**Kick-off: heavy six-axis robot arm with tool changer**

Car-body and foundry plants want a floor-mounted, six-axis industrial robot arm that lifts whole floor pans and engine blocks and changes its own grippers. They run the machines round the clock and repair them with their own fitters, so a stopped line hurts more than the purchase price. This is a premium product, though not at any price. We plan 800 a year.

**What it must do**
- Carry 340 kg at the tool face, tool changer included. The load's centre lies up to 350 mm in front of that face and 150 mm off its axis.
- Reach 2.8 m from the column's axis to the wrist centre, and work all the way round the column.
- Turn at 65°/s at the column, 50°/s at shoulder and elbow, 90°/s at forearm and wrist, and 140°/s at the tool face, or faster.
- Bring the tool four switched air lines, 24 V and a data bus.

**What it must fit**
- Existing foundations: twelve M24 bolts on a 400 mm radius, at 37.5°, 52.5° and 62.5° to the long axis in each quadrant. Two opposite 37.5° bolts have 40 mm guide sleeves.
- A foot within 1,350 × 900 mm, sockets included.
- Tool face to ISO 9409-1-160.
- 400 V three-phase supply, about 4 kW on average. The control cabinet is separate.
- At most 2,700 kg, for the plants' cranes.
- Dust and splashes: IP54.

**Repair and safety**
- The motors of the four axes nearest the floor can be changed where the robot stands.
- With the drives off, a person can free any one axis by hand, but not by one accidental push.

**Our shop**
We build machines in iron and steel. Only one machine takes pieces over a metre long, and it can't finish a bearing fit. Budget for dedicated tooling ends at patterns, dies and drill jigs.

## Design

**What 340 kg does at the end of 2.8 m**

The load weighs 340 × 9.81 = 3,335 N. Its centre lies at most √(600² + 150²) = 618 mm from the wrist centre, if the tool face is 250 mm beyond it. That asks 2,060 N m of axes 4 and 5, and 500 N m of axis 6. Held out level, it gives 3,335 × 1.910 = 6,370 N m at the elbow and 3,335 × 2.985 = 9,960 N m at the shoulder. The arm's own weight raises these to about 9,200 and 21,800 N m, both estimates.

The links follow from the reach: axis 2 stands 410 mm out from the column, the lower arm is 1,075 long, and the forearm is 1,310 long and 165 above the elbow. 410 + 1,075 + √(1,310² + 165²) = 2,805 mm. Axis 2 stops at 85°, which costs 4 mm, so a forearm of 1,306 would fall 3 mm short of the 2.8 m.

**Springs share the shoulder's load**

A shoulder drive that held 21,800 N m alone would need over twice the rating of the reducer I use, and would heat its motor while standing still. A counterweight one metre behind the axis would weigh 14,500 / 9.81 = 1,480 kg, which the crane limit rules out. Gas springs are lighter, but the plants would have to recharge them.

So three nested steel springs in a swinging barrel pull on a pin 150 mm behind axis 2. At full reach they give 99.3 kN × 0.146 m = 14,500 N m. That leaves the drive an estimated 7,300 N m there and 9,500 near 30° of lean, the most in the forward range. The cost is spring stress: about 950 MPa at full reach, so the springs are preset and shot-peened. Swings there from upright change it by 500 MPa, so the springs' fatigue life must be calculated.

**A shoulder held on both sides**

The barrel pulls 145 mm to the side of reducer 2's mounting face. On a one-sided arm, 100 kN there would tilt the reducer's bearings with 14.5 kN m. The frame is therefore a fork. The reducer holds the lower arm on the left, and a 70 mm shaft in a bronze bush supports it on the right. The carrier's 21 M16 screws, each at 120 kN on a 135 mm radius, pass 21 × 120 × 0.135 × 0.12 = 41 kN m by friction, against a peak of 22.5, or 32.1 when brake 2 stops the arm.

**All the way round**

A fixed stop 96 mm wide and a 40 mm lug meeting it at a radius of 312 mm would cost over 12° at each end. I use a lever that the lug throws over, so the column turns 180° each way. At 180° the lug already presses the lever a little into its pad. In an overrun the lever's neck bends, and the lever is replaced.

**A forearm with its cables inside**

Shafts through the forearm could keep the wrist's motors at the elbow, but they would fill the tube. Motors 5 and 6 at the wrist weigh 19 kg and add only some 220 N m at the elbow, so they go there, and the tube stays free for cables. Motor 4 lies beside the forearm's axis and points forward; pointing back, it would lengthen the elbow's rear swing. Its pinion turns a gear on a hollow spindle. Reducer 4 sits in a ring bored 0.1 mm off centre, which the fitter turns from hole to hole to take up the gears' play.

The tube is 188 mm across with a 156 mm bore. At its two side windows, 7.2 kN m on 240 cm³ gives 30 MPa at rest. The windows' edges can treble that, so their fatigue must still be checked.

**Six drives**

Every axis has a bought servo motor with brake and resolver, and a bought cycloidal reducer with its own main bearings. At standstill each motor gives more through its gearing than the reducer's rating, so the motors aren't the limit there.

- Axis 1: ratio 237, 4,900 N m rated and 12,000 peak. With an estimated 7,200 kg m² at full stretch, the peak reaches full speed in 0.8 s.
- Axes 2 and 3: ratios 321 and 316. The reducers are rated 9,000 N m at 15 rpm, which is 10,160 for the same life at these axes' 10 rpm. They need 9,500 and 9,200.
- Axes 4 and 5: ratios 105 and 238, 2,750 N m rated. They need about 2,200 with the wrist's own weight.
- Axis 6: ratio 156, 1,500 N m rated. It needs 500.

At full speed, motors 2 and 3 give about 8,600 and 7,600 N m continuously. A fast lift of the full load therefore draws on their peak torque for a second or two. If the springs failed, brake 2 would have to hold 21,800 N m. A brake of 70 N m, like motor 1's, would give 70 × 321 = 22,500 there, only 3 % over an estimate, so motor 2 has one of 100 N m, which holds 32,100. That makes an emergency stop harder. The reducers are therefore ordered to bear five times their rating in such a stop, as is usual for their kind: 45,000 N m for reducer 2.

**Iron for the structure**

Welded steel would need long hours of welding and stress relief for each of 800 machines. Ductile iron castings need only patterns and cores, and allow hollow, curved links; the lower arm's walls are 22 mm. They ask for draft, rounded corners and 3 mm of stock on milled faces. Our large machine roughs the fits of the base, frame and lower arm. No other machine of ours takes them, so an outside shop must bore them to size.

Gears are hobbed in 16MnCr5, case hardened, and ground at their seats. Shafts and pins are mainly 42CrMo4. The wrist's two covers are cast in aluminium, because their weight acts at the end of the arm. Plates and brackets are laser-cut steel, and gaskets are die-cut foam.

**Cables and air**

Cables enter at the back of the foot, rise through a 100 mm sleeve in axis 1, and run inside the lower arm, over the elbow and into the tube from behind. Motor 6's leads wind round axis 5 in a flat loop.

The tool's six air lines and one cable run in a duct on a rail above the forearm, and then in a hose over the wrist. Two lines work the changer's lock and four serve the tool. The hose ends on a swivel, so axis 6 doesn't wind it up.

**Assembly and repair**

Foot and frame are joined first. The lower arm is hoisted in with the balancer already pinned to it. The support shaft goes in before reducer 2 is tightened, so the reducer settles in line with it. Elbow and wrist are built on benches and screwed on; then come cables, covers and oil.

Motors 1 to 4 unscrew from outside and have plugs. Their brakes go with them, so without motor 2 or 3 the arm must hang from a crane, and without motor 4 the forearm must be kept from rolling. A crane can't keep the springs from throwing the empty arm up: at full reach they give 14,500 N m against its 21,800 − 9,960 = 11,840. Before motor 2 comes off, a long screw through the balancer's lid must be run in against the rod, so that the springs can't draw it back. At full reach 244 mm of this M16 screw stand free under 99 kN and can buckle at 67; a thicker one or a more upright pose must be settled. Motors 5 and 6 require the wrist to be opened. The balancer's long screw also takes the springs' force off its pin. Pin holes at each joint restore the zero position.

**Check against the brief**

- Payload: in the forward range, axis 2's 10,160 N m exceed the 9,500 it needs by 7 %. That rests on estimated weights, so the links must be weighed before it counts as met. With the forearm stretched out backward over the column, axis 2 needs up to about 11,600 N m, near −35°, which is 14 % over its life rating. The robot may pass through such poses but not wait there, so as holding poses they are missed. The controller must refuse programs that wait there with the full load; with the column turned half round, the arm reaches the same places forward. Whether that suits the plants has to be asked; if not, axis 2 needs a stronger reducer.
- Reach: met. With axis 2 at its stop, 410 + 1,075 × sin 85° + 1,320 = 2,801 mm can be used. Full circle: met, 180° each way.
- Speeds: met, at 75, 60, 60, 100, 100 and 160°/s against 65, 50, 50, 90, 90 and 140, all within the motors' top speeds.
- Tool supplies: met, with four switched lines, 24 V and a bus. The hose is taut at 265° of axis 4, so the controller keeps that axis within 250°. With axis 5 at −100° the hose bends too tightly for daily work; its length or guide must change.
- Foundation and tool face: met, with twelve holes on the given pattern, two with 40 mm bores, and eleven M12 threads on 160 mm.
- Foot: met, about 1,190 × 800 mm with sockets, within 1,350 × 900.
- Mass: an estimated 2,450 kg of the 2,700 allowed, to be weighed.
- 400 V: met. 4 kW average: to be tested.
- IP54: to be tested. Gaskets, a cable transit and sealed buttons close the foot's box.
- Motor change: met for axes 1, 3 and 4, with a crane; open for axis 2 until the balancer's long screw is settled.
- Freeing an axis: met. Each brake has its own button, which works only while a seventh is held and the cabinet's 24 V is on. A freed arm can fall or, empty, spring up; a warning there isn't in the model yet.
- Shop limits: missed on three castings, whose fits we can't finish ourselves. The price of the boring has to be asked.
- Round-the-clock work: not shown; reducer life, motor heat and the fatigue of springs and tube must be worked out for the plants' cycles.
- Cost: not costed; pieces, patterns, dies and drill jigs must be priced for 800 a year.

design.py (build123d, millimetres) builds the pieces and their assembly, and ends with product, the parts list, where each made piece names the folder of its shop programs. Its other words: bodies: what moves as one, the first standing still; joins: how the copies of a body hold; joints: a tree, each at 0 in the pose drawn; loops: pins that close a linkage; couples: gears, screws, belts and cables; followers: pushed along until they touch; springs: their two ends; order: each copy with the way it comes from, and how far; show: about six seconds of the product at work; stands: false if it is held, hung or bolted down; mounted: what a wall, door or bench holds; pushed: stays until it is moved on; bends: pressed aside as the other moves; yearly: how many are made in a year; spec: the ratings, loads, sizes and flows of such a product; drives: what moves each axis; tools: tool points with their payload; harnesses: wires and cables with their ends, holds and runs, cut to length; tolerances: datums, sizes and fits that matter, by piece. Part 1 of 5:

FILE: design.py
"""Six-axis industrial robot, 340 kg payload and 2.8 m reach, with hose rail and tool changer."""
import math
from collections import namedtuple
from functools import cache

from build123d import *


# ---------------------------------------------------------------- skeleton
SHOULDER = (410, 780)  # axis 2, out from axis 1 and above the floor
LOWER_ARM, ELBOW_RISE, UPPER_ARM, FLANGE_OUT = 1075, 165, 1310, 250
POSE = {1: 5, 2: -44.5, 3: -12.5, 4: 0, 5: 83, 6: 0}
RANGE = {1: (-180, 180), 2: (-60, 85), 3: (-180, 60), 4: (-300, 300), 5: (-100, 100), 6: (-360, 360)}
SPEED = {1: 75, 2: 60, 3: 60, 4: 100, 5: 100, 6: 160}

ON_BASE = Location()
ON_FRAME = Rot(0, 0, POSE[1])
ON_ARM = ON_FRAME * Pos(SHOULDER[0], 0, SHOULDER[1]) * Rot(0, POSE[2], 0)
ON_ELBOW = ON_ARM * Pos(0, 0, LOWER_ARM) * Rot(0, POSE[3], 0)
ON_TUBE = ON_ELBOW * Pos(0, 0, ELBOW_RISE) * Rot(POSE[4], 0, 0)
ON_WRIST = ON_TUBE * Pos(UPPER_ARM, 0, 0)
ON_TILT = ON_WRIST * Rot(0, POSE[5], 0)
ON_FLANGE = ON_TILT * Rot(POSE[6], 0, 0)

# ---------------------------------------------------------------- shop standards
STOCK = 3  # machining stock on castings
LEAD_IN, JIG_POINT = 1, 118  # a fitted bore's chamfer; the point angle of the jigs' drills
SLIP = 0.06  # clearance of a pilot
SNUG, GRIP, TIGHT = 0.02, 0.03, 0.09  # interference of a bearing ring or ground pin, of a ground shank, and of a turned sleeve or bush
PLUG_THREAD, PLUG_PITCH = 16, 1.5  # DIN 908
CORD, GROOVE = 3, (4, 2.4)  # an O-ring, and the width and depth of its groove: squeezed by a fifth
FOAM, REBATE, GASKET_PLAY = 5, 3.5, 0.5  # a foam gasket, the depth of its rebate and its play there: squeezed by 30 %
DOWEL, DOWEL_HOLE = 8, 8.2  # a dowel that clocks a piloted flange, and the hole that it enters
PITCH = {3: 0.5, 4: 0.7, 5: 0.8, 6: 1, 8: 1.25, 10: 1.5, 12: 1.75, 16: 2, 20: 2.5, 24: 3}
CLEAR = {3: 3.4, 4: 4.5, 5: 5.5, 6: 6.6, 8: 9, 10: 11, 12: 13.5, 16: 17.5}
SPOT = {6: 13, 8: 16, 10: 19, 12: 21, 16: 27}
ORIGIN = (0, 0)

# A place across an axis is (y, z) for X, (x, z) for Y and (x, y) for Z. "way" points out of the metal, toward the tool.
Seat = namedtuple("Seat", "name way floor top circles fit")  # a milled face or bore: what lies within a belt round the circles
Holes = namedtuple("Holes", "name way level places d depth kind pitch angle", defaults=(0, 140))  # kind: drill, tap or ream; the angle of the drill's point
Gear = namedtuple("Gear", "module teeth shift width backlash", defaults=(0.1,))  # backlash: what comes off each tooth


def point(axis, level, at=ORIGIN):
    return {"X": Vector(level, *at), "Y": Vector(at[0], level, at[1]), "Z": Vector(*at, level)}[axis[-1]]


def sign(way):
    return -1 if way[0] == "-" else 1


def facing(way, level, at=ORIGIN, turn=0):
    """The place of a round piece whose own z points that way."""
    return Plane(point(way, level, at), point(way, 0, (1, 0)), point(way, sign(way))).location * Rot(0, 0, turn)


def polar(radius, angle, about=ORIGIN):
    return about[0] + radius * math.cos(math.radians(angle)), about[1] + radius * math.sin(math.radians(angle))


def ring(d, count, about=ORIGIN, start=0):
    return [polar(d / 2, start + 360 * k / count, about) for k in range(count)]


def groups(d, count, step, about=ORIGIN, start=0):
    """Three groups of holes, between the three cranks of a cycloidal reducer."""
    return [polar(d / 2, start + 120 * g + step * (k - (count - 1) / 2), about) for g in range(3) for k in range(count)]


def corners(length, width, about=ORIGIN):
    return [(about[0] + u * length / 2, about[1] + v * width / 2) for u, v in ((1, 1), (-1, 1), (-1, -1), (1, -1))]


def oblong(u0, u1, v0, v1, radius=0):
    return [(u0, v0, radius), (u1, v0, radius), (u1, v1, radius), (u0, v1, radius)]


def span(centre, size, more=0):
    return centre[0] - size[0] / 2 - more, centre[0] + size[0] / 2 + more, centre[1] - size[1] / 2 - more, centre[1] + size[1] / 2 + more


def patch(centre, size, radius):
    """The four corner circles of a rounded rectangle."""
    return [(*at, radius) for at in corners(size[0] - 2 * radius, size[1] - 2 * radius, centre)]


def met(way, places, about=ORIGIN):
    """Where the holes of a round piece that faces that way fall on its mate."""
    return [(about[0] + u, about[1] + (-v if way in ("Y", "-X", "-Z") else v)) for u, v in places]


def both_sides(half):
    return [*half, *((u, -v, *r) for u, v, *r in reversed(half) if v)]


def rounded(points):
    """The path round corners (u, v, radius): for each corner, where its arc starts, peaks and ends."""
    path = []
    for before, here, after in zip(points[-1:] + points[:-1], points, points[1:] + points[:1]):
        at, radius = Vector(*here[:2]), here[2] if len(here) > 2 else 0
        back, on = (Vector(*before[:2]) - at).normalized(), (Vector(*after[:2]) - at).normalized()
        half = math.acos(max(-1, min(1, back.dot(on)))) / 2
        run = radius / math.tan(half) if radius else 0
        path.append((at + back * run, at + (back + on).normalized() * (radius / math.sin(half) - radius) if radius else at, at + on * run))
    return path


def belt(circles):
    """The path of a belt anticlockwise round circles (u, v, radius); a negative radius is an idler that presses it in."""
    normals = [math.degrees(math.atan2(b[1] - a[1], b[0] - a[0]) - math.acos((a[2] - b[2]) / math.dist(a[:2], b[:2]))) for a, b in zip(circles, circles[1:] + circles[:1])]
    path = []
    for (u, v, radius), come, go in zip(circles, normals[-1:] + normals[:-1], normals):
        sweep = (go - come) % 360 if radius > 0 else -((come - go) % 360)
        path.append(tuple(Vector(*polar(radius, come + sweep * f, (u, v))) for f in (0, 0.5, 1)))
    return path


def sector(about, radii, angles):
    """The path round part of a ring."""
    return [tuple(Vector(*polar(radius, a, about)) for a in (start, (start + end) / 2, end)) for radius, (start, end) in zip(radii, (angles[::-1], angles))]


def grown(circles, by):
    return [(u, v, radius + by) for u, v, radius in circles]


def sketch(path, plane=Plane.XY):
    edges = []
    for (start, peak, end), following in zip(path, path[1:] + path[:1]):
        if (end - start).length > 1e-6:
            edges.append(Edge.make_three_point_arc(start, peak, end))
        if (following[0] - end).length > 1e-6:
            edges.append(Edge.make_line(end, following[0]))
    with BuildSketch(plane) as drawn:
        add(Face(Wire(edges)))
    return drawn.sketch


def across(axis, level):
    return {"X": Plane.YZ.offset(level), "Y": Plane.XZ.offset(-level), "Z": Plane.XY.offset(level)}[axis[-1]]


def slab(axis, path, start, end, edge=0, foot=0, taper=0):
    """An outline extruded along an axis, with draft, and with its far edge and its foot rounded."""
    way = point(axis, 1 if end > start else -1)
    with BuildPart() as body:
        extrude(sketch(path, across(axis, start)), abs(end - start), dir=way)
        if taper:
            draft([f for f in body.faces() if abs(f.normal_at().dot(way)) < 0.5], Plane(point(axis, start), z_dir=way), taper)
        for radius, which in ((edge, -1), (foot, 0)):
            if radius:
                fillet(body.faces().sort_by(Axis((0, 0, 0), way))[which].edges(), radius)
    return body.part


def block(x0, x1, y0, y1, z0, z1, edge=0):
    with BuildPart() as body:
        with Locations((x0, y0, z0)):
            Box(x1 - x0, y1 - y0, z1 - z0, align=Align.MIN)
        if edge:
            fillet(body.edges(), edge)
    return body.part


def turned(profile, axis="Z", at=ORIGIN):
    """A profile of (diameter, level, corner radius) revolved about an axis."""
    outward, along = point(axis, 0, (1, 0)), point(axis, 1)
    with BuildPart() as body:
        revolve(sketch(rounded([(d / 2, *rest) for d, *rest in profile]), Plane(point(axis, 0, at), outward, outward.cross(along))), Axis(point(axis, 0, at), along))
    return body.part


def drum(axis, d, start, end, at=ORIGIN, edge=0, bore=0):
    return turned([(bore, start), (d, start), (d, end, edge), (bore, end)], axis, at)


def cut(*shapes):
    add(list(shapes), mode=Mode.SUBTRACT)


def blended(first, second, radius):
    """Two shapes joined, with a fillet where they meet."""
    with BuildPart() as body:
        add(first)
        add(second)
        fillet(body.edges(Select.NEW), radius)
    return body.part


def seat(name, way, floor, top, d, at=ORIGIN, fit=False):
    return Seat(name, way, floor, top, [(*at, d / 2)], fit)


def tapped(name, way, level, places, size, depth):
    return Holes(name, way, level, places, size, depth, "tap", PITCH[size])


def plugged(name, way, level, places, depth):
    return Holes(name, way, level, places, PLUG_THREAD, depth, "tap", PLUG_PITCH)


def bolted(name, way, level, places, size, depth, top=None):
    """Clearance holes; with top, counterbores or spot faces from there down to the level."""
    return [*(seat(name + " spot face", way, level, top, SPOT[size], at) for at in places if top is not None), Holes(name, way, level, places, CLEAR[size], depth, "drill")]


def zero_hole(way, level, at, depth=12):
    """One of the two holes of a joint that a gauge pin, or a bridge with two pins, enters only at the joint's zero"""
    return Holes("zero hole", way, level, [at], DOWEL, depth, "ream", angle=JIG_POINT)


def drill_point(d, angle=140):
    return d * round(0.5 / math.tan(math.radians(angle / 2)), 2) if d <= 25 else 0  # larger drills are flat


def cutters(feature):
    way = sign(feature.way)
    if isinstance(feature, Holes):
        d, mouth, floor = feature.d, feature.level + way * 0.5, feature.level - way * feature.depth
        profile = [(0, mouth), (d, mouth), (d, floor)]
        if feature.kind == "tap" or feature.kind == "ream" and feature.angle != JIG_POINT:  # in a jig the reamer goes as deep as the drill
            d, under = (d - feature.pitch, 2 * feature.pitch) if feature.kind == "tap" else (d - 0.2, 2)
            profile += [(d, floor), (d, floor := floor - way * under)]
        tool = turned([*profile, (0, floor - way * drill_point(d, feature.angle))], feature.way)
        return [tool.moved(Pos(point(feature.way, 0, at))) for at in feature.places]
    if len(feature.circles) > 1:
        return [slab(feature.way, belt(feature.circles), feature.floor, feature.top)]
    (*at, radius), top = feature.circles[0], feature.top
    mouth = [(2 * radius, top - way * LEAD_IN), (2 * (radius + LEAD_IN), top)] if feature.fit else [(2 * radius, top)]
    return [turned([(0, feature.floor), (2 * radius, feature.floor), *mouth, (0, top)], feature.way, at)]


def machine(features):
    if features:
        cut(*(tool for feature in features for tool in cutters(feature)))


def centres(a, b):
    return a.module * (a.teeth + b.teeth) / 2


# ---------------------------------------------------------------- motors, reducers, bearings and gears
Motor = namedtuple("Motor", "square length pilot circle screw flange shaft socket rotor ring")
MOTOR_LONG = Motor(165, 290, 130, 186, 10, 18, 42, 22, 104, 140)  # axes 1 and 2
MOTOR_SHORT = Motor(165, 240, 130, 186, 10, 18, 42, 22, 104, 140)  # axes 3 and 4
MOTOR_5 = Motor(126, 195, 110, 145, 8, 14, 34, 18, 78, 115)
MOTOR_6 = Motor(100, 180, 80, 115, 6, 10, 26, 14, 68, 85)
SHAFT_OUT, SOCKET_DEPTH, PILOT_DEPTH = 10, 36, 3.5  # a motor's shaft end, and the bore that its pinion is shrunk into

# A reducer's levels run from the carrier's face toward the input. O-rings are named by their bores.
Reducer = namedtuple("Reducer", "carrier body rim length case_from rim_from rim_to rim_places screw carrier_places carrier_screw through bore carrier_ring case_ring")
REDUCER_1 = Reducer(340, 400, 470, 130, 12, 40, 72, ring(438, 24, start=7.5), 12, groups(270, 5, 18), 16, 0, 178, 220, 395)
REDUCER_2 = Reducer(320, 360, 440, 150, 14, 105, 143, ring(400, 24, start=7.5), 16, groups(270, 7, 12, start=-3), 16, 112, 52, 220, 368)
REDUCER_3 = Reducer(320, 360, 430, 150, 14, 68, 100, ring(398, 24, start=7.5), 12, groups(260, 6, 13, start=-50), 16, 0, 52, 220, 355)
RIM_4_HOLES = ring(206, 24)  # those under the motor's corners stay empty
REDUCER_4 = Reducer(150, 180, 222, 104, 9, 78, 94, [at for k, at in enumerate(RIM_4_HOLES) if k % 6 != 3], 8, ring(74, 9), 12, 0, 32, None, 175)
REDUCER_5 = Reducer(200, 250, 300, 76, 13, 35, 58, ring(276, 12, start=15), 12, groups(160, 4, 18, start=60), 12, 58, 52, 183, 245)
REDUCER_6 = Reducer(150, 180, 226, 118, 9, 20, 60, ring(204, 12, start=15), 10, groups(124, 4, 24), 10, 0, 32, 85, None)
RECESS = 5  # depth of the pilot that takes a carrier
INPUT_D, INPUT_KEY, INPUT_WASHER = 35, (10, 3.3), (48, 5)  # keyed input shafts, DIN 6885
HUB_PILOT, HUB_TOP, HUB_SCREWS = 124, 138, ring(152, 6)  # reducer 1's hollow input

PINION_MAIN, WHEEL_1, WHEEL_3 = Gear(3, 20, 0, 32), Gear(3, 128, 0, 28), Gear(3, 78, 0, 28)
PINION_4, WHEEL_4 = Gear(4, 32, 0.4, 44, 0.02), Gear(4, 82, -0.4, 40, 0.02)  # 930 MPa on the flanks at the rated torque, and 0.8 minutes of play
PINION_5, IDLER_5, WHEEL_5 = Gear(2, 24, 0, 18), Gear(2, 68, 0, 16), Gear(2, 110, 0, 16)
NECK_MAIN, NECK_5 = 20, 14  # from a motor's shaft end to its pinion's teeth
CYCLO = {1: 37, 2: 321, 3: 81, 4: 41, 5: 52, 6: 156}  # the reducers' own ratios

# Bore, outside, width.
FRONT_BEARING, REAR_BEARING = (140, 190, 32), (120, 165, 29)  # 32928, 32924
TILT_BEARING, IDLER_BEARING = (120, 165, 22), (20, 47, 14)  # 61924, 6204
SEAL_1, FRONT_SEAL, REAR_SEAL = (110, 130, 12), (160, 190, 15), (130, 160, 15)  # DIN 3760
ARM_BUSH, ROD_BUSH, ROD_WIPER, TRUNNION_BUSH = (70, 80, 50), (50, 58, 40), (50, 58, 7), (50, 58, 20)
EYE_BEARING, EYE_RACE, EYE_BALL = (60, 90, 44), 36, 80  # GE 60 to ISO 12240-1, the width of its outer ring, and its sphere
SPINDLE_SHIM = (120, 150, 1)  # DIN 988; the fitter picks the thickness that preloads the taper bearings
# Reducer 2's carrier screws stand on hardened washers and are tightened to 120 kN, so the joint passes 41000 N m. An O-ring round each keeps the oil out of the joint.
HARD_WASHER, SCREW_RING = (17, 25, 3), 18
Circlip = namedtuple("Circlip", "d groove width edge")
STUD_CLIP, IDLER_CLIP = Circlip(20, 19, 1.3, 25), Circlip(47, 49.5, 1.85, 41)  # DIN 471 and DIN 472
SHAFT_CLIP, PIN_CLIP, EYE_CLIP = Circlip(70, 67, 2.65, 79), Circlip(62, 65, 2.15, 54), Circlip(90, 93.5, 3.15, 82)  # DIN 471, and twice DIN 472

# ---------------------------------------------------------------- base
BASE_PLAN = both_sides([(414, 0, 600), (368, 254, 170), (204, 396, 120), (-660, 396, 70), (-744, 318, 50)])
BOX_PLAN = both_sides([(-400, 392, 30), (-658, 392, 70), (-740, 316, 50)])
SOLE, FOOT, FOOT_SEAT, BOX_TOP, NECK_TOP, DECK = 2, 92, 88, 182, 190, 148
FLOOR_RADIUS, FLOOR_ANGLES, FLOOR_HOLE = 400, (37.5, 52.5, 62.5), 30  # for M24 bolts
FLOOR_HOLES = [(u * x, v * y) for u, v in corners(2, 2) for x, y in (polar(FLOOR_RADIUS, a) for a in FLOOR_ANGLES)]
SHEET = 3
HATCH, HATCH_SIZE = (-564, 0), (204, 640)
HATCH_SCREWS = corners(184, 616, HATCH) + [(HATCH[0] + u * 92, 0) for u in (1, -1)]
PANEL_X, PANEL, PANEL_SIZE = -750, (0, 92), (540, 144)
PANEL_SCREWS = corners(518, 124, PANEL) + [(0, PANEL[1] + v * 62) for v in (1, -1)]
POWER_AT, SIGNAL_AT, USER_AT, AIR_AT, DRAIN_AT = (0, 92), (205, 92), (150, 92), (102, 116), (102, 68)
POWER_PITCH, POWER_WINDOW = (130, 32), (112, 36)  # heavy-duty housing, size 24 B
POWER_SCREWS = corners(*POWER_PITCH, POWER_AT)
BRAKE_BOARD_AT, BRAKE_BOARD, BUTTON_PITCH = (-160, 92), (150, 84), 20
TRAY, TRAY_SIZE, TRAY_CORNER, TRAY_Z, TRAY_THICK = (-569, 0), (288, 718), 81, 14, 6
TRAY_SCREWS = corners(130, 698, TRAY) + corners(268, 540, TRAY) + corners(268, 190, TRAY)
Gasket = namedtuple("Gasket", "at size corner wide")  # it lies in a rebate round an opening, inside the screws
HATCH_GASKET, PANEL_GASKET, TRAY_GASKET = Gasket(HATCH, (170, 602), 25, 10), Gasket(PANEL, (506, 112), 20, 10), Gasket(TRAY, (252, 682), 63, 12)
TRANSIT_X, TRANSIT_AT, TRANSIT_SIZE, TRANSIT_DRAIN = (-424, -394), (0, 62), (152, 58), 54  # the cables leave the box through a sealed window
GUIDE_SLEEVE, GUIDE_HOLES = (40, 20), FLOOR_HOLES[::6]  # two fitted bores for the foundation's guide sleeves
MEASURING_BOARD_AT, MEASURING_BOARD, BATTERY_AT, BATTERY_LUG = (-565, 215), (150, 110), (-540, -230), 10
EARTH_AT, DRAIN_1 = (-625, -120), polar(78, 145)
BOARD_THICK, BOARD_EDGE, STANDOFF = 1.6, 5, 20
# The frame's lug reaches past the lever's far face, so it meets the lever's edge whichever way that leans, and throws it over onto the other pad.
# In an overrun the lever's neck bends at some 145 kN on the lug, and takes up the outstretched arm's 6.2 kJ; the pin then bears half its shear load. A bent lever is replaced.
LEVER_Y, LEVER_THICK, LEVER_PIVOT, LEVER_PIN, LEVER_PIN_LENGTH, LEVER_LUG = 292, 40, (0, 52), 25, 120, 345
LEVER_LEAN, LEVER_TRAVEL, LEVER_FLOOR = 13, 20, 16  # it rests on a pad at the first angle, and has squeezed it by half at the second
LEVER_PAD, LEVER_PADS = (48, 40, 16), ring(192, 2, (0, LEVER_Y + LEVER_THICK / 2))
LEVER_SIDE = [(x, z, radius) for z, x, radius in both_sides([(12, 20, 20), (35, 38, 10), (63, 112, 8), (84, 112, 8), (92, 42, 40), (220, 34, 80), (270, 48, 8), (292, 46, 8)])]
SLEEVE_D, SLEEVE_BORE = SEAL_1[0], 100

# ---------------------------------------------------------------- frame
SKIRT_D, SKIRT_Z, FRAME_FLOOR, OIL_ROOF = 506, 202, 388, 366
FRAME_SEAT = NECK_TOP + REDUCER_1.rim_to
CHEEK_Y, CHEEK_IN, BOSS_Y, TAIL_Y = -400, -338, -429, (-42, 18)
DRUM_D, DRUM_Y = 540, (-20, 140)
ARM_FACE = -45  # where the lower arm meets reducer 2
DRUM_SEAT, MOTOR_FLANGE_Y = ARM_FACE + REDUCER_2.rim_from, ARM_FACE + REDUCER_2.rim_to
FLANGE_RIM, FLANGE_DISC, FLANGE_PAD = 30, 48, 92  # heights on motor flange 2
FLANGE_PLUGS, FLANGE_DRAIN = [polar(146, -35), polar(146, -70)], polar(154, 105)  # level and fill; the drain lies behind the motor
MOTOR_1_AT = polar(centres(PINION_MAIN, WHEEL_1), 97)
FRAME_PLUG = (-150, 100)
SUPPORT_HEAD = (100, 36)
SUPPORT_SEAT = BOSS_Y + SUPPORT_HEAD[1]
TRUNNION, BALANCER_Y, TRUNNION_D, TRUNNION_SEAT = (-240, 680), -190, PIN_CLIP.d, 40
ZERO_2 = 26  # the zero holes of axis 2 lie so far below it
CRANK, CRANK_HOLE = (-150, -7), (262, 757)  # the balancer's pin on the lower arm, and the hole in the cheek by which it goes in, where the springs pull least
CHEEK_SIDE = [(-492, 600, 70), (-420, 722, 110), (20, 762, 900), (270, 822, 300), (440, 925, 95), (530, 860, 70), (530, 565, 90), (290, 440, 200), (120, 368, 100), (-190, 362, 30), (-196, 480, 60)]
TAIL_SIDE = [(-335, 640, 60), (-290, 775, 70), (-130, 775, 120), (40, 700, 150), (220, 760, 20), (260, 440, 20), (130, 372, 20), (-186, 372, 20), (-186, 520, 80)]
CHEEK_BOSSES = [((-156, 398), 54, 24), ((102, 598), 34, 16), ((52, 594), 26, 12), ((22, 594), 26, 12), ((-140, 592), 34, 12)]  # place, size, thread
CHEEK_TAPS = [(-66, 716), (0, 716)]
LOW_BOSSES = [((-34, 394), 34, 8), ((-4, 394), 34, 8), ((108, 400), 54, 24)]
TAIL_ARCH, SKIRT_BOSS, SKIRT_BOSS_Z, SKIRT_BOSSES = (-200, 684), 260, 285, [Rot(0, 0, angle) for angle in range(15, 166, 15)]
FRAME_BRACKET_Z, FRAME_BRACKET_SCREW = 520, (332, 178)
STOPS_2, STOP_HOLES = [(-62, -44), (158.5, 176)], [polar(258, a, SHOULDER) for a in range(-15, 91, 15)]

# ---------------------------------------------------------------- balancer, about its trunnions
BARREL_D, BARREL_BORE, BARREL_BACK, BARREL_FRONT, SPRING_SEAT, BARREL_NOSE, BARREL_SIDE = 282, 244, -270, 340, 312, 372, 145
BARREL_FLANGE = [(*polar(178, 22.5 + 45 * k), 40) for k in range(8)]
BARREL_SCREWS, BARREL_FACE, LID_THICK, LID_SEAT, LID_HOLLOW = ring(310, 8, start=22.5), 360, 56, 32, 34
ROD_D, ROD_THREAD, ROD_PITCH, EYE_NECK, EYE_THICK, PISTON, PISTON_STEP, PISTON_HUB, PISTON_CORE = 50, 36, 3, 128, 50, (236, 18), 20, 88, 26
GUIDE_BOSS, GUIDE_END, GUIDE_DEEP = 74, 236, 130  # it reaches into the springs, and holds the rod's two bushes apart
TRUNNION_FACE = BARREL_SIDE + 2.5
# Together the springs give 314 N/mm, and pull 46 kN with the arm upright and 100 kN at full reach. With the curvature factor they bear up to 450 and 950 MPa there,
# so they are preset and shot-peened. A stroke from upright to 45 degrees changes their stress by 210 MPa at most. Each is centred at both ends,
# by a step on which the next one stands: "plate" and "seat" are the heights of its own faces on the spring plate and in the barrel.
Spring = namedtuple("Spring", "outside wire coils free hand plate seat")
OUTER_SPRING, MIDDLE_SPRING, INNER_SPRING = Spring(238, 34, 9, 744, "right", 0, 0), Spring(164, 24, 13, 720, "left", 10, 0), Spring(110, 16, 19.5, 705, "right", PISTON_STEP, 10)
SPRINGS = {"Outer spring": OUTER_SPRING, "Middle spring": MIDDLE_SPRING, "Inner spring": INNER_SPRING}
SPRING_ROOM, ROD_STROKE, SPRING_GUIDE = 592, 170, 230  # with the rod drawn in; its travel; the tube that floats on it and keeps the inner spring straight
CRANK_NOW = (ON_FRAME.inverse() * ON_ARM * Pos(point("Y", 0, CRANK))).position - point("Y", 0, TRUNNION)
PULL, PULL_LEAST = CRANK_NOW.length, math.dist(SHOULDER, TRUNNION) - math.hypot(*CRANK)
SPRING_NOW = SPRING_ROOM - (PULL - PULL_LEAST)
ROD_LENGTH = PULL_LEAST - EYE_NECK - SPRING_SEAT + SPRING_ROOM  # from the spring plate to the eye
ON_BARREL = ON_FRAME * Pos(point("Y", BALANCER_Y, TRUNNION)) * Rot(0, -math.degrees(math.atan2(CRANK_NOW.Z, CRANK_NOW.X)), 0)

# ---------------------------------------------------------------- lower arm
# Rows: level, rear, front, outer side, inner side, the outer bevel's length and depth, the inner bevel's.
ARM_ROWS = [(-10, -112, 232, -326, -84, 96, 52, 60, 22), (140, -112, 280, -330, -84, 92, 60, 130, 46), (290, -116, 286, -366, -94, 112, 70, 170, 72), (440, -150, 260, -410, -122, 114, 72, 155, 84),
            (590, -182, 240, -444, -170, 104, 70, 120, 78), (740, -198, 232, -464, -232, 96, 66, 88, 52), (890, -202, 222, -470, -280, 80, 62, 55, 24), (1000, -200, 206, -470, -290, 68, 62, 40, 16), (LOWER_ARM, -200, 200, -470, -290, 64, 62, 36, 16)]
ARM_WALL = 22
ELBOW = (0, LOWER_ARM)
HEAD_FACE, HEAD_SEAT, HEAD_FLOOR = -300, -336, -340
FORK_IN, EAR_Y = (-108, -272), -333  # the foot's inner faces and its ear's outer one
WINDOW, WINDOW_SIZE, WINDOW_Y, WINDOW_TILT = (62, 335), (104, 168), -371, 16
ON_WINDOW, WINDOW_SCREWS = facing("-Y", WINDOW_Y, WINDOW) * Rot(WINDOW_TILT, 0, 0), ring(140, 2, start=90)
ARM_BOSSES = [((-60, 826), -468), ((-58, 800), -468), ((-62, 764), -466), ((46, 830), -468), ((48, 804), -468), ((104, 770), -466), ((84, 470), -417), ((-58, 484), -420)]  # place, level of the skin
# A buffer is an arc about its axis: a steel core as long as its foot, and a nose of hard polyurethane at each end. The noses are 76 long on axis 2 and 37 on axis 3,
# and, with the brake, take an overrun's 2.8 and 0.9 kJ in a third of that, at some 125 and 105 kN. Nothing else touches within that stroke.
Buffer = namedtuple("Buffer", "about radius angle sweep wide foot pitch pad level")
BUFFER_2, BUFFER_3 = Buffer(ORIGIN, 258, 70, 56, 52, (100, 44), 64, (140, 84), -72), Buffer(ELBOW, 256, -90, 28, 44, (50, 40), 26, (110, 64), -240)
BUFFERS = {"Shoulder buffer": BUFFER_2, "Elbow buffer": BUFFER_3}
BUFFER_HIGH, BUFFER_SEAT, BUFFER_SUNK = 56, 38, 14  # the foot is sunk in a pocket, whose wall takes the blow
INNER_BOSSES, INNER_BOSS_Y = [(84, 400), (-36, 400)], -106
CRANK_PIN_Y, CRANK_PIN_END = EAR_Y + 7, 58  # where the pin starts, and the size of its far end
GUARD_SCREWS = [polar(196, a) for a in (-15, -75, -135)]
CABLE_Y = -140  # the harness passes the shoulder beside the balancer's eye

# ---------------------------------------------------------------- arm housing
TUBE_AT = (0, ELBOW_RISE)
ELBOW_SEAT, MOTOR_3_Y = HEAD_FACE + REDUCER_3.rim_to, -80
MOTOR_3_AT = polar(centres(PINION_MAIN, WHEEL_3), -70)
MOTOR_4_ANGLE, SUMP_AT = -4, (156, 60)
MOTOR_4_AT = polar(centres(PINION_4, WHEEL_4), MOTOR_4_ANGLE, TUBE_AT)
MOTOR_4_X, CASE_FLOOR, CASE_STEP, CASE_SPLIT, COVER_FLOOR, CASE_BACK, NOSE_X = -80, -112, -183, -222, -231, -256, 240
# Reducer 4 sits in a ring whose bore is off centre. The fitter turns it from hole to hole, by 0.02 of play each, until the gears have 0.04 at most.
ECCENTRIC, ECCENTRIC_D, ECCENTRIC_RIM, ECCENTRIC_DEEP = 0.1, 190, 8, 20
CARRIER_4_X = MOTOR_4_X - REDUCER_4.length
ECCENTRIC_X, ECCENTRIC_AT = CARRIER_4_X + REDUCER_4.rim_from - ECCENTRIC_RIM, (MOTOR_4_AT[0], MOTOR_4_AT[1] - ECCENTRIC)
CASE_AT = (20, ELBOW_RISE)
CASE_PLAN, CASE_WALL = [(*CASE_AT, 214), (*SUMP_AT, 136), (*MOTOR_4_AT, 122)], 24
CASE_SCREWS = [polar(202, a, CASE_AT) for a in (65, 115, 160, 210, 255)] + [polar(124, a, SUMP_AT) for a in (-90, -35)] + [polar(110, 25, MOTOR_4_AT)]
CASE_DOWELS, CASE_PLUGS, COVER_SEAT = [polar(202, 90, CASE_AT), polar(124, -62, SUMP_AT)], [(0, 310), (240, 150)], -240
DOWEL_LINE = math.degrees(math.atan2(CASE_DOWELS[1][1] - CASE_DOWELS[0][1], CASE_DOWELS[1][0] - CASE_DOWELS[0][0]))
FRONT_BEARING_X, REAR_BEARING_X, SPINDLE_BACK, SPINDLE_BORE, WHEEL_4_WEB = 190, -99, -170, 70, 25
SPINDLE_SCREWS, ROOT_SCREWS, ROOT_PILOT, ROOT_WEB = ring(97, 16), ring(110, 12), 84, 30
TUBE_D, TUBE_BORE, TUBE_FROM, TUBE_TO, EXTENDER, EXTENDER_D = 188, 156, 244, 640, 254, 174
TUBE_FLANGE, TUBE_RIM, NECK_D, TUBE_PILOT = 236, 22, 224, 160
TUBE_SCREWS, NECK_SCREWS = ring(212, 20, start=9), ring(198, 20, start=9)
ROOT_DOWEL, TUBE_DOWEL, NECK_DOWEL = polar(70, 15), (106, 0), (99, 0)
TUBE_WINDOW, TUBE_WINDOW_SIZE, TUBE_BOSS, TUBE_FLAT, TUBE_PAD = 366, (80, 42), 492, TUBE_D / 2 - 4, (52, 52, 6)
STOPS_3 = (-15, 63)
ELBOW_PLUG, FRONT_PLUGS = (-64, -40), [(120, 266), (170, -20)]
POST_TOP, POSTS = 380, [(20, 0), (170, 0)]
PLUG_BRACKET_SCREWS, PLUG_BRACKET_X, HOOD_AT = [(172, -50), (172, -85)], 190, (-36, -290)

# ---------------------------------------------------------------- hose rail
PLATE_THICK, RAIL_THICK, RAIL_WIDE, RAIL_HIGH, RAIL_FROM, RAIL_TO = 10, 4, 76, 44, 200, 790
RAIL_Z = POST_TOP + PLATE_THICK
RAIL_SCREWS, DUCT_SCREWS, HOSE_ARM_SCREWS, BULKHEAD_SCREWS = corners(68, 34, (248, 0)), [(330, 0), (630, 0)], [(720, 0), (748, 0)], [(786, 16), (786, -16)]
DUCT_FROM, DUCT_TO, BULKHEAD_X, BULKHEAD_FOOT = 300, 660, 760, 800
RAIL_SLOTS, RAIL_SLOT = [(x, 27) for x in range(318, 760, 36)], (28, 20)
VALVES_AT, VALVES, VALVE_PORTS = (70, 90), (260, 84, 104), (122, 24, 27)
VALVE_SCREWS = [(VALVES_AT[0] + u * 120, VALVES_AT[1]) for u in (1, -1)]
HOSE_D, HOSE_Z, GUIDE_X = 36, 478, 1070
HOSE_ARM_THICK, HOSE_ARM_SLOPE, HOSE_ARM_BEND = 8, 20, 810

# ---------------------------------------------------------------- wrist
WRIST_FACE = TUBE_TO + EXTENDER - UPPER_ARM
IDLER_AT = (-centres(IDLER_5, WHEEL_5), 0)
MOTOR_5_AT = (IDLER_AT[0] - centres(PINION_5, IDLER_5), 0)
TILT_RIGHT, TILT_LEFT, FORK_GAP, WRIST_RIGHT, WRIST_LEFT = -105, 113, 118, -178, 165
MOTOR_5_Y, MOTOR_PLATE_THICK, NECK_BORE = -159, 15, 124
MOTOR_PLATE, MOTOR_PLATE_SCREWS = [(*MOTOR_5_AT, 98), (*IDLER_AT, 24)], [polar(91, a, MOTOR_5_AT) for a in (25, 75, 128, 232, 285, 335)]
MOTOR_PLATE_DOWELS = [polar(90, a, MOTOR_5_AT) for a in (101, 259)]  # they fix the idler's distance from axis 5
GEAR_SIDE = [(0, 0, 180), (-212, 212, -90), (*MOTOR_5_AT, 118), (-212, -212, -90)]
CABLE_SIDE = [(22, 0, 118), (*MOTOR_5_AT, 118)]
GEAR_COVER_Y, CABLE_COVER_Y, COVER_WALL, COVER_LIP = -226, 245, 7, 18
GEAR_COVER_SCREWS = [polar(170, a) for a in (0, 56, 112, 248, 304)] + [polar(109, a, MOTOR_5_AT) for a in (100, 155, 205, 260)]
CABLE_COVER_SCREWS = [(x, v * z) for x, z in (polar(107, 50, CABLE_SIDE[0][:2]), (-117, 107), (-262, 107)) for v in (1, -1)]
WRIST_PLUG = (-262, 30)
# The wrist's own harness plugs into two sockets of the arm's, on a plate in a recess under the cable cover.
SOCKET_PLATE_Y, SOCKET_PLATE_SCREWS, WRIST_SOCKETS, WRIST_SOCKET_THREAD = 140, both_sides([(-192, 72)]), both_sides([(-224, -50)]), 17
STOP_PAD, STOP_PAD_HOLES = 120, ring(70, 2, (-172, 0), 90)
NECK_CLAMP, NECK_CLAMP_Y = (-355, 0), 24  # on a shelf behind motor 5, reached under the cable cover
TILT_BEARING_Y, ZERO_5 = WRIST_LEFT - TILT_BEARING[2] - 1, (118, 0)
# The tilt trunnion has no pilot: its bearing centres it once reducer 5 is tight, and six screws then hold it against 20 kN. Its flange shuts the bearing in.
TILT_BORE, TILT_FLANGE, TILT_FLANGE_Y, TILT_SCREW_Y, TILT_FLOAT = 80, (184, 12), 179, 168, 0.04
TILT_SCREWS = ring(102, 6)
CARRIER_6_X = 205
TILT_FACE, MOTOR_6_X, TILT_PAD = CARRIER_6_X - REDUCER_6.rim_to, CARRIER_6_X - REDUCER_6.length, REDUCER_6.rim / 2 + 4
FLANGE_D, FLANGE_RECESS, FLANGE_SEAT = 200, 100, 228  # ISO 9409-1-160-11-M12
FLANGE_DOWEL, *FLANGE_TAPS = ring(160, 12, start=90)
CHANGER_THICK, CHANGER_SEAT = 94, 62
SWIVEL_D, SWIVEL_BORE, SWIVEL_ENDS, SWIVEL_OUT = 246, 218, (-46, 14), 172  # the changer's standing ring, from the flange's face

# ---------------------------------------------------------------- cable clamps
TRANSIT_BORE, HOSE_GUIDE = 27, 48  # bores
TOOL_CLAMP, ARM_CLAMP, UPPER_CLAMP, PAIR_CLAMP, TUBE_CLAMP, WRIST_CLAMP = 34, 30, 26, 21, 16, 10  # the bores of the clamps' inserts
CLAMP_PITCH = {TOOL_CLAMP: 52, ARM_CLAMP: 52, UPPER_CLAMP: 52, PAIR_CLAMP: 42, TUBE_CLAMP: 38, WRIST_CLAMP: 32}  # between their two screws
FRAME_CLAMPS, FRAME_CLAMP_Z = [(ARM_CLAMP, (196, -124), 70), (PAIR_CLAMP, (48, 90), 150)], 452
SHANK_CLAMP, SHANK_CLAMP_Y, ARM_EARTH = WINDOW, -146, (WINDOW[0] + 28, WINDOW[1] + 37)  # behind the window
HEAD_CLAMPS, ELBOW_CLAMPS = [(38, 998), (-38, 998)], [((174, -112), -25), ((98, -104), 0)]  # for the motors' bundle and the tool's
ELBOW_CLAMP_Z, BRANCH_CLAMP, REAR_CLAMP = 296, (222, 55), (0, 0)
WRIST_CLAMPS = {"tilt": (polar(68, -30), -30), "wrist": ((-145, -45), 125)}  # motor 6's leads wind round axis 5 between these two


# ================================================================ castings, and what is machined on them
def motor_screws(motor, at=ORIGIN):
    return ring(motor.circle, 4, at, 45)


def buffer_at(buffer):
    return polar(buffer.radius, buffer.angle, buffer.about)


def buffer_plan(buffer, size, radius):
    """The corner circles of a rectangle that lies along a buffer."""
    return [(*polar(math.hypot(u, v), buffer.angle - 90 + math.degrees(math.atan2(v, u)), buffer_at(buffer)), r) for u, v, r in patch(ORIGIN, size, radius)]


def gasket_plan(gasket, more=0):
    return grown(patch(gasket.at, gasket.size, gasket.corner), more)


def opening(gasket):
    return belt(gasket_plan(gasket, -gasket.wide))


def clip_groove(clip, axis, level, at=ORIGIN):
    bore, outside = sorted((clip.groove, clip.edge))
    return drum(axis, outside, level, level + sign(axis) * clip.width, at, bore=bore)


def spring_step(spring, play=2):
    return spring.outside - 2 * spring.wire - play


def clamp_screws(bore, at=ORIGIN, turn=0):
    return ring(CLAMP_PITCH[bore], 2, at, turn)


def motor_seat(way, level, at, motor):
    return [Seat("motor face", way, level, level + sign(way) * (STOCK + 1), patch(at, (motor.square + 30,) * 2, 30), False),
            seat("motor pilot", way, level - sign(way) * 6, level, motor.pilot, at, True),
            tapped("motor screws", way, level, motor_screws(motor, at), motor.screw, 14)]  # blind: oil lies behind them


def motor_pad(way, level, depth, at):
    return slab(way, rounded(oblong(*span(at, (182, 182)), 26)), level - sign(way) * depth, level + sign(way) * STOCK, foot=16)


def floor_pads(radius):
    ends = [polar(FLOOR_RADIUS + 3, FLOOR_ANGLES[k]) for k in (0, -1)]
    return [[(u * x, v * y, radius) for x, y in ends] for u, v in corners(2, 2)]


def finished(blank, features, grooves=()):
    with BuildPart() as body:
        add(blank)
        machine(features)
        for groove in grooves:
            cut(clip_groove(*groove))
    return body.part


@cache
def base_outside():
    cone = turned([(0, 60), (716, 60), (706, FOOT - 2), (470, 122, 30), (450, NECK_TOP + RECESS, 5), (0, NECK_TOP + RECESS)])
    tunnel = slab("Z", rounded(oblong(-450, -150, -128, 128, 50)), 56, 140, edge=25, taper=12)
    box = blended(slab("Z", rounded(BOX_PLAN), 4, BOX_TOP - 2, edge=18, taper=1.2), slab("Z", rounded(oblong(*span(HATCH, HATCH_SIZE, 6), 14)), BOX_TOP - 8, BOX_TOP + STOCK, taper=2), 1.5)
    with BuildPart() as body:
        add(slab("Z", rounded(BASE_PLAN), SOLE, FOOT, edge=16, taper=2))
        add([box, cone, tunnel])
        add(slab("Z", rounded(oblong(-520, -366, -380, 380, 50)), 80, 168, taper=22))  # the box's sloping front
        add(slab("Z", rounded(oblong(200, 290, -45, 45, 14)), 80, 128, edge=6, taper=4))  # calibration lug
        add(slab("Z", rounded(oblong(270, 345, -55, 55, 14)), 80, 108, edge=5, taper=4))  # the step in front of it
        add(slab("Z", rounded(oblong(-34, 34, 200, LEVER_Y - 10, 12)), 80, 160, edge=4, taper=5))  # rib behind the stop lever
        add(slab("X", rounded(oblong(*span(PANEL, PANEL_SIZE, 4), 8)), -725, PANEL_X))  # pad for the connector plate
        add([slab("Z", belt(pad), 6, -STOCK, taper=3) for pad in floor_pads(30)])  # soles
        cut(slab("Z", opening(HATCH_GASKET), BOX_TOP + 5, BOX_TOP - 20, taper=2))
        cut(*(slab("Z", rounded(oblong(*sorted((u * 24, u * 128)), LEVER_Y - 8, LEVER_Y + LEVER_THICK + 8, 12)), 130, LEVER_FLOOR, taper=1.5) for u in (1, -1)))  # the stop lever's pocket
        cut(turned([(0, NECK_TOP + STOCK), (333, NECK_TOP + STOCK), (334, 205), (0, 205)]))
    return body.part


def heel_room():  # for the stop lever's heel; it drains the pocket
    return slab("Z", rounded(oblong(-40, 40, LEVER_Y - 4, LEVER_Y + LEVER_THICK + 4, 4)), 0, LEVER_FLOOR + 6, taper=2)


@cache
def base_rooms():
    with BuildPart() as body:
        add(slab("Z", rounded(both_sides([(386, 0, 570), (342, 238, 140), (192, 368, 90), (-396, 368, 20)])), 0, 58, edge=10, taper=2))
        add(turned([(0, 20), (670, 20), (670, 54, 15), (400, 100, 15), (390, DECK - STOCK, 10), (104, DECK - STOCK), (104, NECK_TOP + STOCK), (0, NECK_TOP + STOCK)]))
        cut(*(slab("Z", belt(pad), -5, 70) for pad in floor_pads(31)), slab("Z", rounded(oblong(-146, 146, LEVER_Y - 24, 400, 16)), -5, 90))
        cut(*(slab("Z", belt([(u * x, v * y, 10) for x, y in (polar(r, 50) for r in (215, 390))]), -5, 110) for u, v in corners(2, 2)))  # ribs
        add([slab("Z", rounded(oblong(-720, -418, -366, 366, 88)), 0, BOX_TOP - 20, edge=12, taper=2), slab("Z", rounded(oblong(-480, -120, -90, 90, 35)), 0, 116, edge=20, taper=4)])
        add([slab("Z", rounded(oblong(-480, -420, -364, 364, 20)), 0, 140, edge=12, taper=2), slab("X", opening(PANEL_GASKET), -700, PANEL_X - 5), slab("X", belt(gasket_plan(PANEL_GASKET)), PANEL_X + REBATE, PANEL_X - 5)])
        add([drum("Z", FLOOR_HOLE, -STOCK - 2, FOOT, at) for at in FLOOR_HOLES])
        add(heel_room())
        cut(block(-725, -412, -372, 372, TRAY_Z - STOCK, 32) - slab("Z", opening(TRAY_GASKET), 0, 40))  # the ledge that the bottom plate seals on
        cut(block(*TRANSIT_X, -100, 100, TRAY_Z - STOCK, 150) - slab("X", belt(patch(TRANSIT_AT, TRANSIT_SIZE, 14)), -430, -390))
    return body.part


@cache
def base_casting():
    with BuildPart() as body:
        add(base_outside())
        cut(base_rooms())
    return body.part


BASE_CUTS = [
    *(Seat("sole", "-Z", 0, -STOCK - 1, pad, False) for pad in floor_pads(34)),
    Seat("ledge", "-Z", TRAY_Z, TRAY_Z - STOCK - 1, grown(patch(TRAY, TRAY_SIZE, TRAY_CORNER), 2), False),
    Seat("sill", "-Z", TRAY_Z, TRAY_Z - STOCK - 1, patch((sum(TRANSIT_X) / 2, 0), (64, 174), 12), False),
    Seat("bottom rebate", "-Z", TRAY_Z + REBATE, TRAY_Z - 0.5, gasket_plan(TRAY_GASKET), False),
    *(seat("guide sleeve", "-Z", GUIDE_SLEEVE[1], 0, GUIDE_SLEEVE[0], at, True) for at in GUIDE_HOLES),
    seat("deck", "-Z", DECK, DECK - STOCK - 1, 310),
    *(Seat("bolt pad", "Z", FOOT_SEAT, FOOT + 2, pad, False) for pad in floor_pads(36)),
    Seat("hatch face", "Z", BOX_TOP, BOX_TOP + STOCK + 1, patch(HATCH, (HATCH_SIZE[0] + 50, HATCH_SIZE[1] + 50), 60), False),
    Seat("hatch rebate", "Z", BOX_TOP - REBATE, BOX_TOP + 0.5, gasket_plan(HATCH_GASKET), False),
    Seat("lever slot", "Z", 18, 108, patch((0, LEVER_Y + LEVER_THICK / 2), (90, LEVER_THICK + 2), 10), False),
    seat("carrier pilot", "Z", NECK_TOP, NECK_TOP + RECESS, REDUCER_1.carrier, fit=True),
    seat("sleeve bore", "-Z", NECK_TOP + 1, DECK, SLEEVE_D + 2, fit=True),
    *bolted("carrier screws", "Z", NECK_TOP, REDUCER_1.carrier_places, 16, 44),
    plugged("oil drain", "-Z", DECK, [DRAIN_1], NECK_TOP - DECK + 4),
    tapped("fixture holes", "Z", FOOT, both_sides([(350, 100), (-345, 340)]), 10, 38),
    tapped("hatch screws", "Z", BOX_TOP, HATCH_SCREWS, 6, 15),
    tapped("tray screws", "-Z", TRAY_Z, TRAY_SCREWS, 6, 12),
    zero_hole("X", 228, (0, 176)),
    tapped("plate screws", "-X", PANEL_X, PANEL_SCREWS, 6, 16),
    Holes("lever pin", "Y", 396, [LEVER_PIVOT], LEVER_PIN - GRIP, 128, "ream"),
    tapped("accessory hole", "-Y", -396, [LEVER_PIVOT], 16, 30)]


def make_base():
    return finished(base_casting(), BASE_CUTS)


def boss(d, level, at):
    return turned([(0, level), (d - 4, level), (d, level + 2), (d, level + 18), (0, level + 18)], "Y", at)


def lug(axis, about, radii, angle, width, start, end):
    return slab(axis, rounded([(*polar(r, angle + turn, about), 6) for r, turn in ((radii[0], 0), (radii[1], 0), (radii[1], width), (radii[0], width))]), start, end, edge=4)

@cache
def frame_casting():
    rim = REDUCER_2.rim + 8
    shell = turned([(0, DRUM_Y[0]), (DRUM_D + 18, DRUM_Y[0]), (DRUM_D + 24, DRUM_Y[0] + 3), (DRUM_D + 24, 8), (DRUM_D, 20), (DRUM_D - 20, DRUM_Y[1], 26), (0, DRUM_Y[1])], "Y", SHOULDER)
    with BuildPart() as body:
        add(turned([(0, SKIRT_Z), (SKIRT_D - 4, SKIRT_Z), (SKIRT_D, SKIRT_Z + 2), (SKIRT_D + 14, FRAME_FLOOR - 2, 16), (0, FRAME_FLOOR - 2)]))
        add(slab("Y", rounded([(-184, 345, 16), (130, 345, 60), (300, 420, 100), (450, 484, 10), (440, 512, 10), (290, 452, 100), (160, 384, 60), (-184, 384, 12)]), -380, 60, edge=8, foot=8))  # floor
        add(slab("X", rounded([(-180, 300, 20), (-262, 302, 40), (-392, 352, 14), (-392, 381, 14), (-180, 381, 20)]), -150, 120, edge=12, foot=12))  # haunch under the cheek
        add(blended(slab("Y", rounded(CHEEK_SIDE), CHEEK_IN, CHEEK_Y, edge=16, foot=8), turned([(0, CHEEK_Y + 10), (146, CHEEK_Y + 10), (134, BOSS_Y, 6), (0, BOSS_Y)], "Y", SHOULDER), 10))
        add(slab("Y", rounded(TAIL_SIDE), *TAIL_Y, edge=10, foot=8))
        add(slab("Y", sector(TAIL_ARCH, (76, 115), (10, 170)), TAIL_Y[0] + 10, 44, edge=4, foot=6) - drum("Y", 200, TAIL_Y[1] - 1, 50, TAIL_ARCH))  # arched rim on the tail
        add([turn * drum("X", 34, SKIRT_BOSS - 12, SKIRT_BOSS, (0, SKIRT_BOSS_Z), 2) for turn in SKIRT_BOSSES])
        add(slab("Y", rounded([(90, 330, 20), (215, 330, 60), (560, 565, 40), (300, 800, 20), (150, 740, 20)]), DRUM_Y[0] + 4, DRUM_Y[1] - 12, edge=18, foot=8))  # the drum's pedestal
        add(shell)
        add([motor_pad("Z", FRAME_FLOOR, 58, MOTOR_1_AT), drum("Z", 124, 340, 298, MOTOR_1_AT, 16), block(303, 361, 100, 204, 432, FRAME_BRACKET_Z, 10), block(-20, 20, -LEVER_LUG, -240, 236, 345, 6), drum("Z", 40, 380, FRAME_FLOOR + STOCK, FRAME_PLUG)])  # motor pad, bracket lug, stop lug, oil boss
        add([slab("Y", sector(SHOULDER, (233, 285), angles), DRUM_Y[0] + 20, BUFFER_2.level + 4, edge=4) for angles in STOPS_2])
        add([boss(d, CHEEK_Y - 5, at) for at, d, _ in CHEEK_BOSSES + LOW_BOSSES])
        cut(turned([(0, 190), (482, 190), (482, FRAME_SEAT - STOCK), (394, FRAME_SEAT - STOCK), (394, 292), (406, 298), (406, 304), (438, 307), (444, 311), (444, OIL_ROOF - 4), (436, OIL_ROOF), (118, OIL_ROOF), (118, 400), (0, 400)]))  # room for reducer 1
        cut(turned([(0, 318), (74, 318), (84, 323), (84, 372), (124, 378), (124, 400), (0, 400)], "Z", MOTOR_1_AT))
        cut(turned([(0, -70), (460, -70), (460, 8), (452, 12), (368, 12), (368, 22), (354, 29), (354, DRUM_SEAT + STOCK), (rim, DRUM_SEAT + STOCK), (rim + 6, 150), (0, 150)], "Y", SHOULDER))
        cut(slab("Y", rounded([(-560, 850), (-560, 490), (-300, 490), (-398, 660, 160), (-385, 850)]), CHEEK_IN + 4, CHEEK_IN - 30))  # room for the balancer's flange
        cut(slab("Y", rounded(oblong(-100, 130, 389, 610, 50)), -60, 70))  # arch for the cables
        cut(slab("Y", rounded([(60, 390), (246, 390, 30), (470, 544), (300, 770), (60, 680)]), 2, 96) - drum("Y", 510, -10, 110, SHOULDER))  # the pedestal is hollow
        add([slab("Z", belt([(*at, 18) for at in clamp_screws(*clamp)]), 380, FRAME_CLAMP_Z, taper=2) for clamp in FRAME_CLAMPS])
        cut(slab("Z", rounded(oblong(-122, 92, -334, -248, 24)), 400, 352, edge=8))  # well under the balancer
        cut(drum("Y", 92, -440, -320, CRANK_HOLE))  # way in for the balancer's pin
        cut(turned([(0, -440), (94, -440), (94, SUPPORT_SEAT - STOCK), (88, SUPPORT_SEAT - STOCK), (82, SUPPORT_SEAT + 3), (64, SUPPORT_SEAT + 3), (64, -320), (0, -320)], "Y", SHOULDER), drum("Y", TRUNNION_D - 6, -420, 40, TRUNNION))
    return body.part


FRAME_CUTS = [
    seat("reducer 1 face", "-Z", FRAME_SEAT, FRAME_SEAT - STOCK - 1, REDUCER_1.rim + 6),
    seat("reducer 1 pilot", "-Z", FRAME_SEAT + 36, FRAME_SEAT, REDUCER_1.body, fit=True),
    seat("seal bore", "-Z", OIL_ROOF + SEAL_1[2], OIL_ROOF, SEAL_1[1], fit=True),
    tapped("reducer 1 screws", "-Z", FRAME_SEAT, REDUCER_1.rim_places, 12, 27),
    *motor_seat("Z", FRAME_FLOOR, MOTOR_1_AT, MOTOR_LONG),
    seat("oil boss", "Z", FRAME_FLOOR, FRAME_FLOOR + STOCK + 1, 44, FRAME_PLUG),
    Holes("drains", "Z", 352, [(x, -300) for x in (-90, -50, 40, 70)], 8.5, 42, "drill"),
    tapped("bracket screw", "Z", FRAME_BRACKET_Z, [FRAME_BRACKET_SCREW], 10, 92),
    plugged("oil plug", "Z", FRAME_FLOOR, [FRAME_PLUG], 26),
    *(tapped("clamp screws", "Z", FRAME_CLAMP_Z, clamp_screws(*clamp), 6, 20) for clamp in FRAME_CLAMPS),
    seat("reducer 2 face", "Y", DRUM_SEAT, DRUM_SEAT + STOCK + 1, REDUCER_2.rim + 4, SHOULDER),
    seat("reducer 2 pilot", "Y", DRUM_SEAT - 38, DRUM_SEAT, REDUCER_2.body, SHOULDER, True),
    tapped("reducer 2 screws", "Y", DRUM_SEAT, met("Y", REDUCER_2.rim_places, SHOULDER), 16, 36),
    seat("left trunnion", "Y", TAIL_Y[0] - 1, TAIL_Y[1], TRUNNION_D, TRUNNION, True),
    seat("right trunnion", "-Y", CHEEK_IN + 1, CHEEK_Y, TRUNNION_D, TRUNNION, True),
    seat("shaft head", "-Y", SUPPORT_SEAT, BOSS_Y - 1, SUPPORT_HEAD[0] + 2, SHOULDER),
    seat("shaft bore", "-Y", CHEEK_IN + 1, SUPPORT_SEAT + 3, ARM_BUSH[0] + 1, SHOULDER, True),
    tapped("extra stops", "-Y", DRUM_Y[0], STOP_HOLES, 12, 20),
    tapped("bracket holes", "-Y", CHEEK_Y, CHEEK_TAPS, 10, 20),
    tapped("tail hole", "-Y", CHEEK_Y, [(-400, 625)], 8, 16),
    tapped("equipment holes", "X", SHOULDER[0] + 262, ring(80, 2, (92, SHOULDER[1]), 90), 8, 16),
    Holes("sight hole", "-Y", -238, [(100, 240)], 17.5, 28, "drill"),
    *(tapped("accessory holes", "-Y", CHEEK_Y - 5, [at], size, 1.5 * size) for at, _, size in CHEEK_BOSSES + LOW_BOSSES),
    zero_hole("X", SKIRT_D / 2 + 1, (0, 216), 14),
    zero_hole("X", 530, ((CHEEK_Y + CHEEK_IN) / 2, SHOULDER[1] - ZERO_2)),
    Holes("fixture holes", "-Y", CHEEK_Y - 5, [at for at, *_ in CHEEK_BOSSES[1:]] + CHEEK_TAPS, 8.5, 70, "drill"),
    Holes("tail holes", "Y", TAIL_Y[1], [CHEEK_BOSSES[-1][0], *CHEEK_TAPS], 8.5, 62, "drill")]


FRAME_GROOVES = [(PIN_CLIP, way, BALANCER_Y + sign(way) * (TRUNNION_FACE + TRUNNION_SEAT), TRUNNION) for way in ("Y", "-Y")]
SKIRT_HOLE = tapped("extra stops", "X", SKIRT_BOSS, [(0, SKIRT_BOSS_Z)], 16, 21)


def make_frame():
    with BuildPart() as body:
        add(finished(frame_casting(), FRAME_CUTS, FRAME_GROOVES))
        cut(*(turn * cutters(SKIRT_HOLE)[0] for turn in SKIRT_BOSSES))
    return body.part


@cache
def motor_flange_casting():
    disc = turned([(0, -STOCK), (REDUCER_2.rim, -STOCK), (REDUCER_2.rim - 2, FLANGE_RIM + STOCK, 3), (352, FLANGE_RIM + STOCK, 4), (344, FLANGE_DISC + 2, 6), (0, FLANGE_DISC + 2)])
    with BuildPart() as body:
        add(blended(disc, slab("Z", rounded(oblong(*span(ORIGIN, (186, 186)), 28)), FLANGE_DISC - 4, FLANGE_PAD + STOCK, taper=6), 10))
        cut(turned([(0, -5), (354, -5), (353, 7), (320, 7), (300, 28, 10), (140, 30, 14), (123, FLANGE_PAD + 5), (0, FLANGE_PAD + 5)]))
    return body.part


MOTOR_FLANGE_CUTS = [
    seat("joint face", "-Z", 0, -STOCK - 1, REDUCER_2.rim + 6),
    seat("pilot", "-Z", 9, 0, REDUCER_2.body, fit=True),
    *motor_seat("Z", FLANGE_PAD, ORIGIN, MOTOR_LONG),
    *bolted("rim screws", "Z", FLANGE_RIM, REDUCER_2.rim_places, 16, FLANGE_RIM + 2, FLANGE_RIM + STOCK + 1),
    *(seat("oil plug face", "Z", FLANGE_DISC, FLANGE_DISC + 4, 28, at) for at in (*FLANGE_PLUGS, FLANGE_DRAIN)),
    plugged("oil plugs", "Z", FLANGE_DISC, FLANGE_PLUGS, 30),
    plugged("oil drain", "Z", FLANGE_DISC, [FLANGE_DRAIN], 42)]


def make_motor_flange():
    return finished(motor_flange_casting(), MOTOR_FLANGE_CUTS)


def arm_section(row, wall=0, half=False):
    z, rear, front, outer, inner, bevel, depth, inner_bevel, inner_depth = row
    heel, radius, less = min(bevel, -rear * 0.4), 16 - wall / 4, 0.45 * wall
    rear, front, outer, inner = rear + wall, front - wall, outer + wall, inner - wall
    ahead = [(front - bevel + less, outer, radius), (front, outer + depth - less, radius), (front, inner - inner_depth + less / 4, radius), (front - inner_bevel + less, inner, radius)]
    behind = [(rear + min(inner_bevel, heel) - less, inner, radius), (rear, inner - inner_depth + less / 4, radius), (rear, outer + depth - less, radius), (rear + heel - less, outer, radius)]
    return sketch(rounded(ahead + ([(0, inner), (0, outer)] if half else behind)), Plane.XY.offset(z))


def arm_shank(wall=0):
    with BuildPart() as body:
        loft([arm_section(row, wall) for row in [(ARM_ROWS[0][0] - wall / 4, *ARM_ROWS[0][1:]), *ARM_ROWS[1:]]])
    return body.part


def arm_body(wall=0):
    """The lofted shank, closed by a half turn of its last section about axis 3."""
    with BuildPart() as head:
        revolve(arm_section(ARM_ROWS[-1], wall, half=True), Axis((0, 0, LOWER_ARM), (0, -1, 0)), 180)
    skin = [f for f in arm_shank(wall).faces() + head.faces() if abs(f.center().Z - LOWER_ARM) > 1]
    return Solid(Shell(skin))


@cache
def lower_arm_casting():
    with BuildPart() as body:
        add(arm_body())
        cut(arm_body(ARM_WALL) - ON_WINDOW * slab("Z", rounded(oblong(*span(ORIGIN, WINDOW_SIZE, 16), 46)), -24, 40),
            slab("X", rounded([(-520, 820), (-372, 1030, 300), (-346, 1300), (-520, 1300)]), -300, 300),  # the open head
            ON_WINDOW * slab("Z", rounded(oblong(*span(ORIGIN, WINDOW_SIZE), 36)), 0, 40))
        add([drum("Y", 380, HEAD_FLOOR, HEAD_FACE + RECESS, ELBOW),
             turned([(0, FORK_IN[0]), (422, FORK_IN[0]), (430, FORK_IN[0] + 4), (430, -72, 10), (366, -64), (356, ARM_FACE + RECESS), (0, ARM_FACE + RECESS)], "Y"),  # the foot's left plate
             slab("Y", belt([(0, 0, 105), (-60, 70, 45), (*CRANK, 62)]), FORK_IN[1], EAR_Y, edge=3, foot=6),  # its right ear
             block(10, 150, -160, -116, 505, 533, 8),
             *(slab("Y", belt(buffer_plan(buffer, buffer.pad, 20)), buffer.level - 54, buffer.level, edge=4) for buffer in BUFFERS.values()),
             slab("Y", belt(buffer_plan(BUFFER_3, (134, 52), 14)), BUFFER_3.level - 40, BUFFER_3.level - 1, edge=4),
             *(drum("Y", 26, INNER_BOSS_Y - 18, INNER_BOSS_Y, at, 3) for at in INNER_BOSSES),
             slab("Y", belt(patch((WINDOW[0], WINDOW[1] + 15), (96, 74), 8)), -114, SHANK_CLAMP_Y),
             *(boss(24, level - 6, at) for at, level in ARM_BOSSES)])
        cut(slab("Y", belt([(*CRANK, 68), (*polar(50, 110, CRANK), 58)]), FORK_IN[1] + 1, FORK_IN[0] - 1), drum("Y", CRANK_PIN_END - 6, -200, -30, CRANK), drum("Y", PIN_CLIP.d - 6, -340, -200, CRANK), drum("Y", ARM_BUSH[1] - 6, -340, -260),
            slab("Y", rounded(oblong(*span(WINDOW, (WINDOW_SIZE[0] - 14, WINDOW_SIZE[1] - 52)), 20)), -400, -310),
            turned([(0, -60), (190, -60), (210, ARM_FACE + STOCK), (314, ARM_FACE + STOCK), (314, -30), (0, -30)], "Y"),
            turned([(0, HEAD_FACE - 12), (190, HEAD_FACE - 12), (210, HEAD_FACE + STOCK), (314, HEAD_FACE + STOCK), (314, HEAD_FACE + RECESS), (366, HEAD_FACE + RECESS), (372, -270), (0, -270)], "Y", ELBOW),
            drum("Y", 120, HEAD_FLOOR - 4, HEAD_FLOOR + 10, ELBOW, 6))
    return body.part
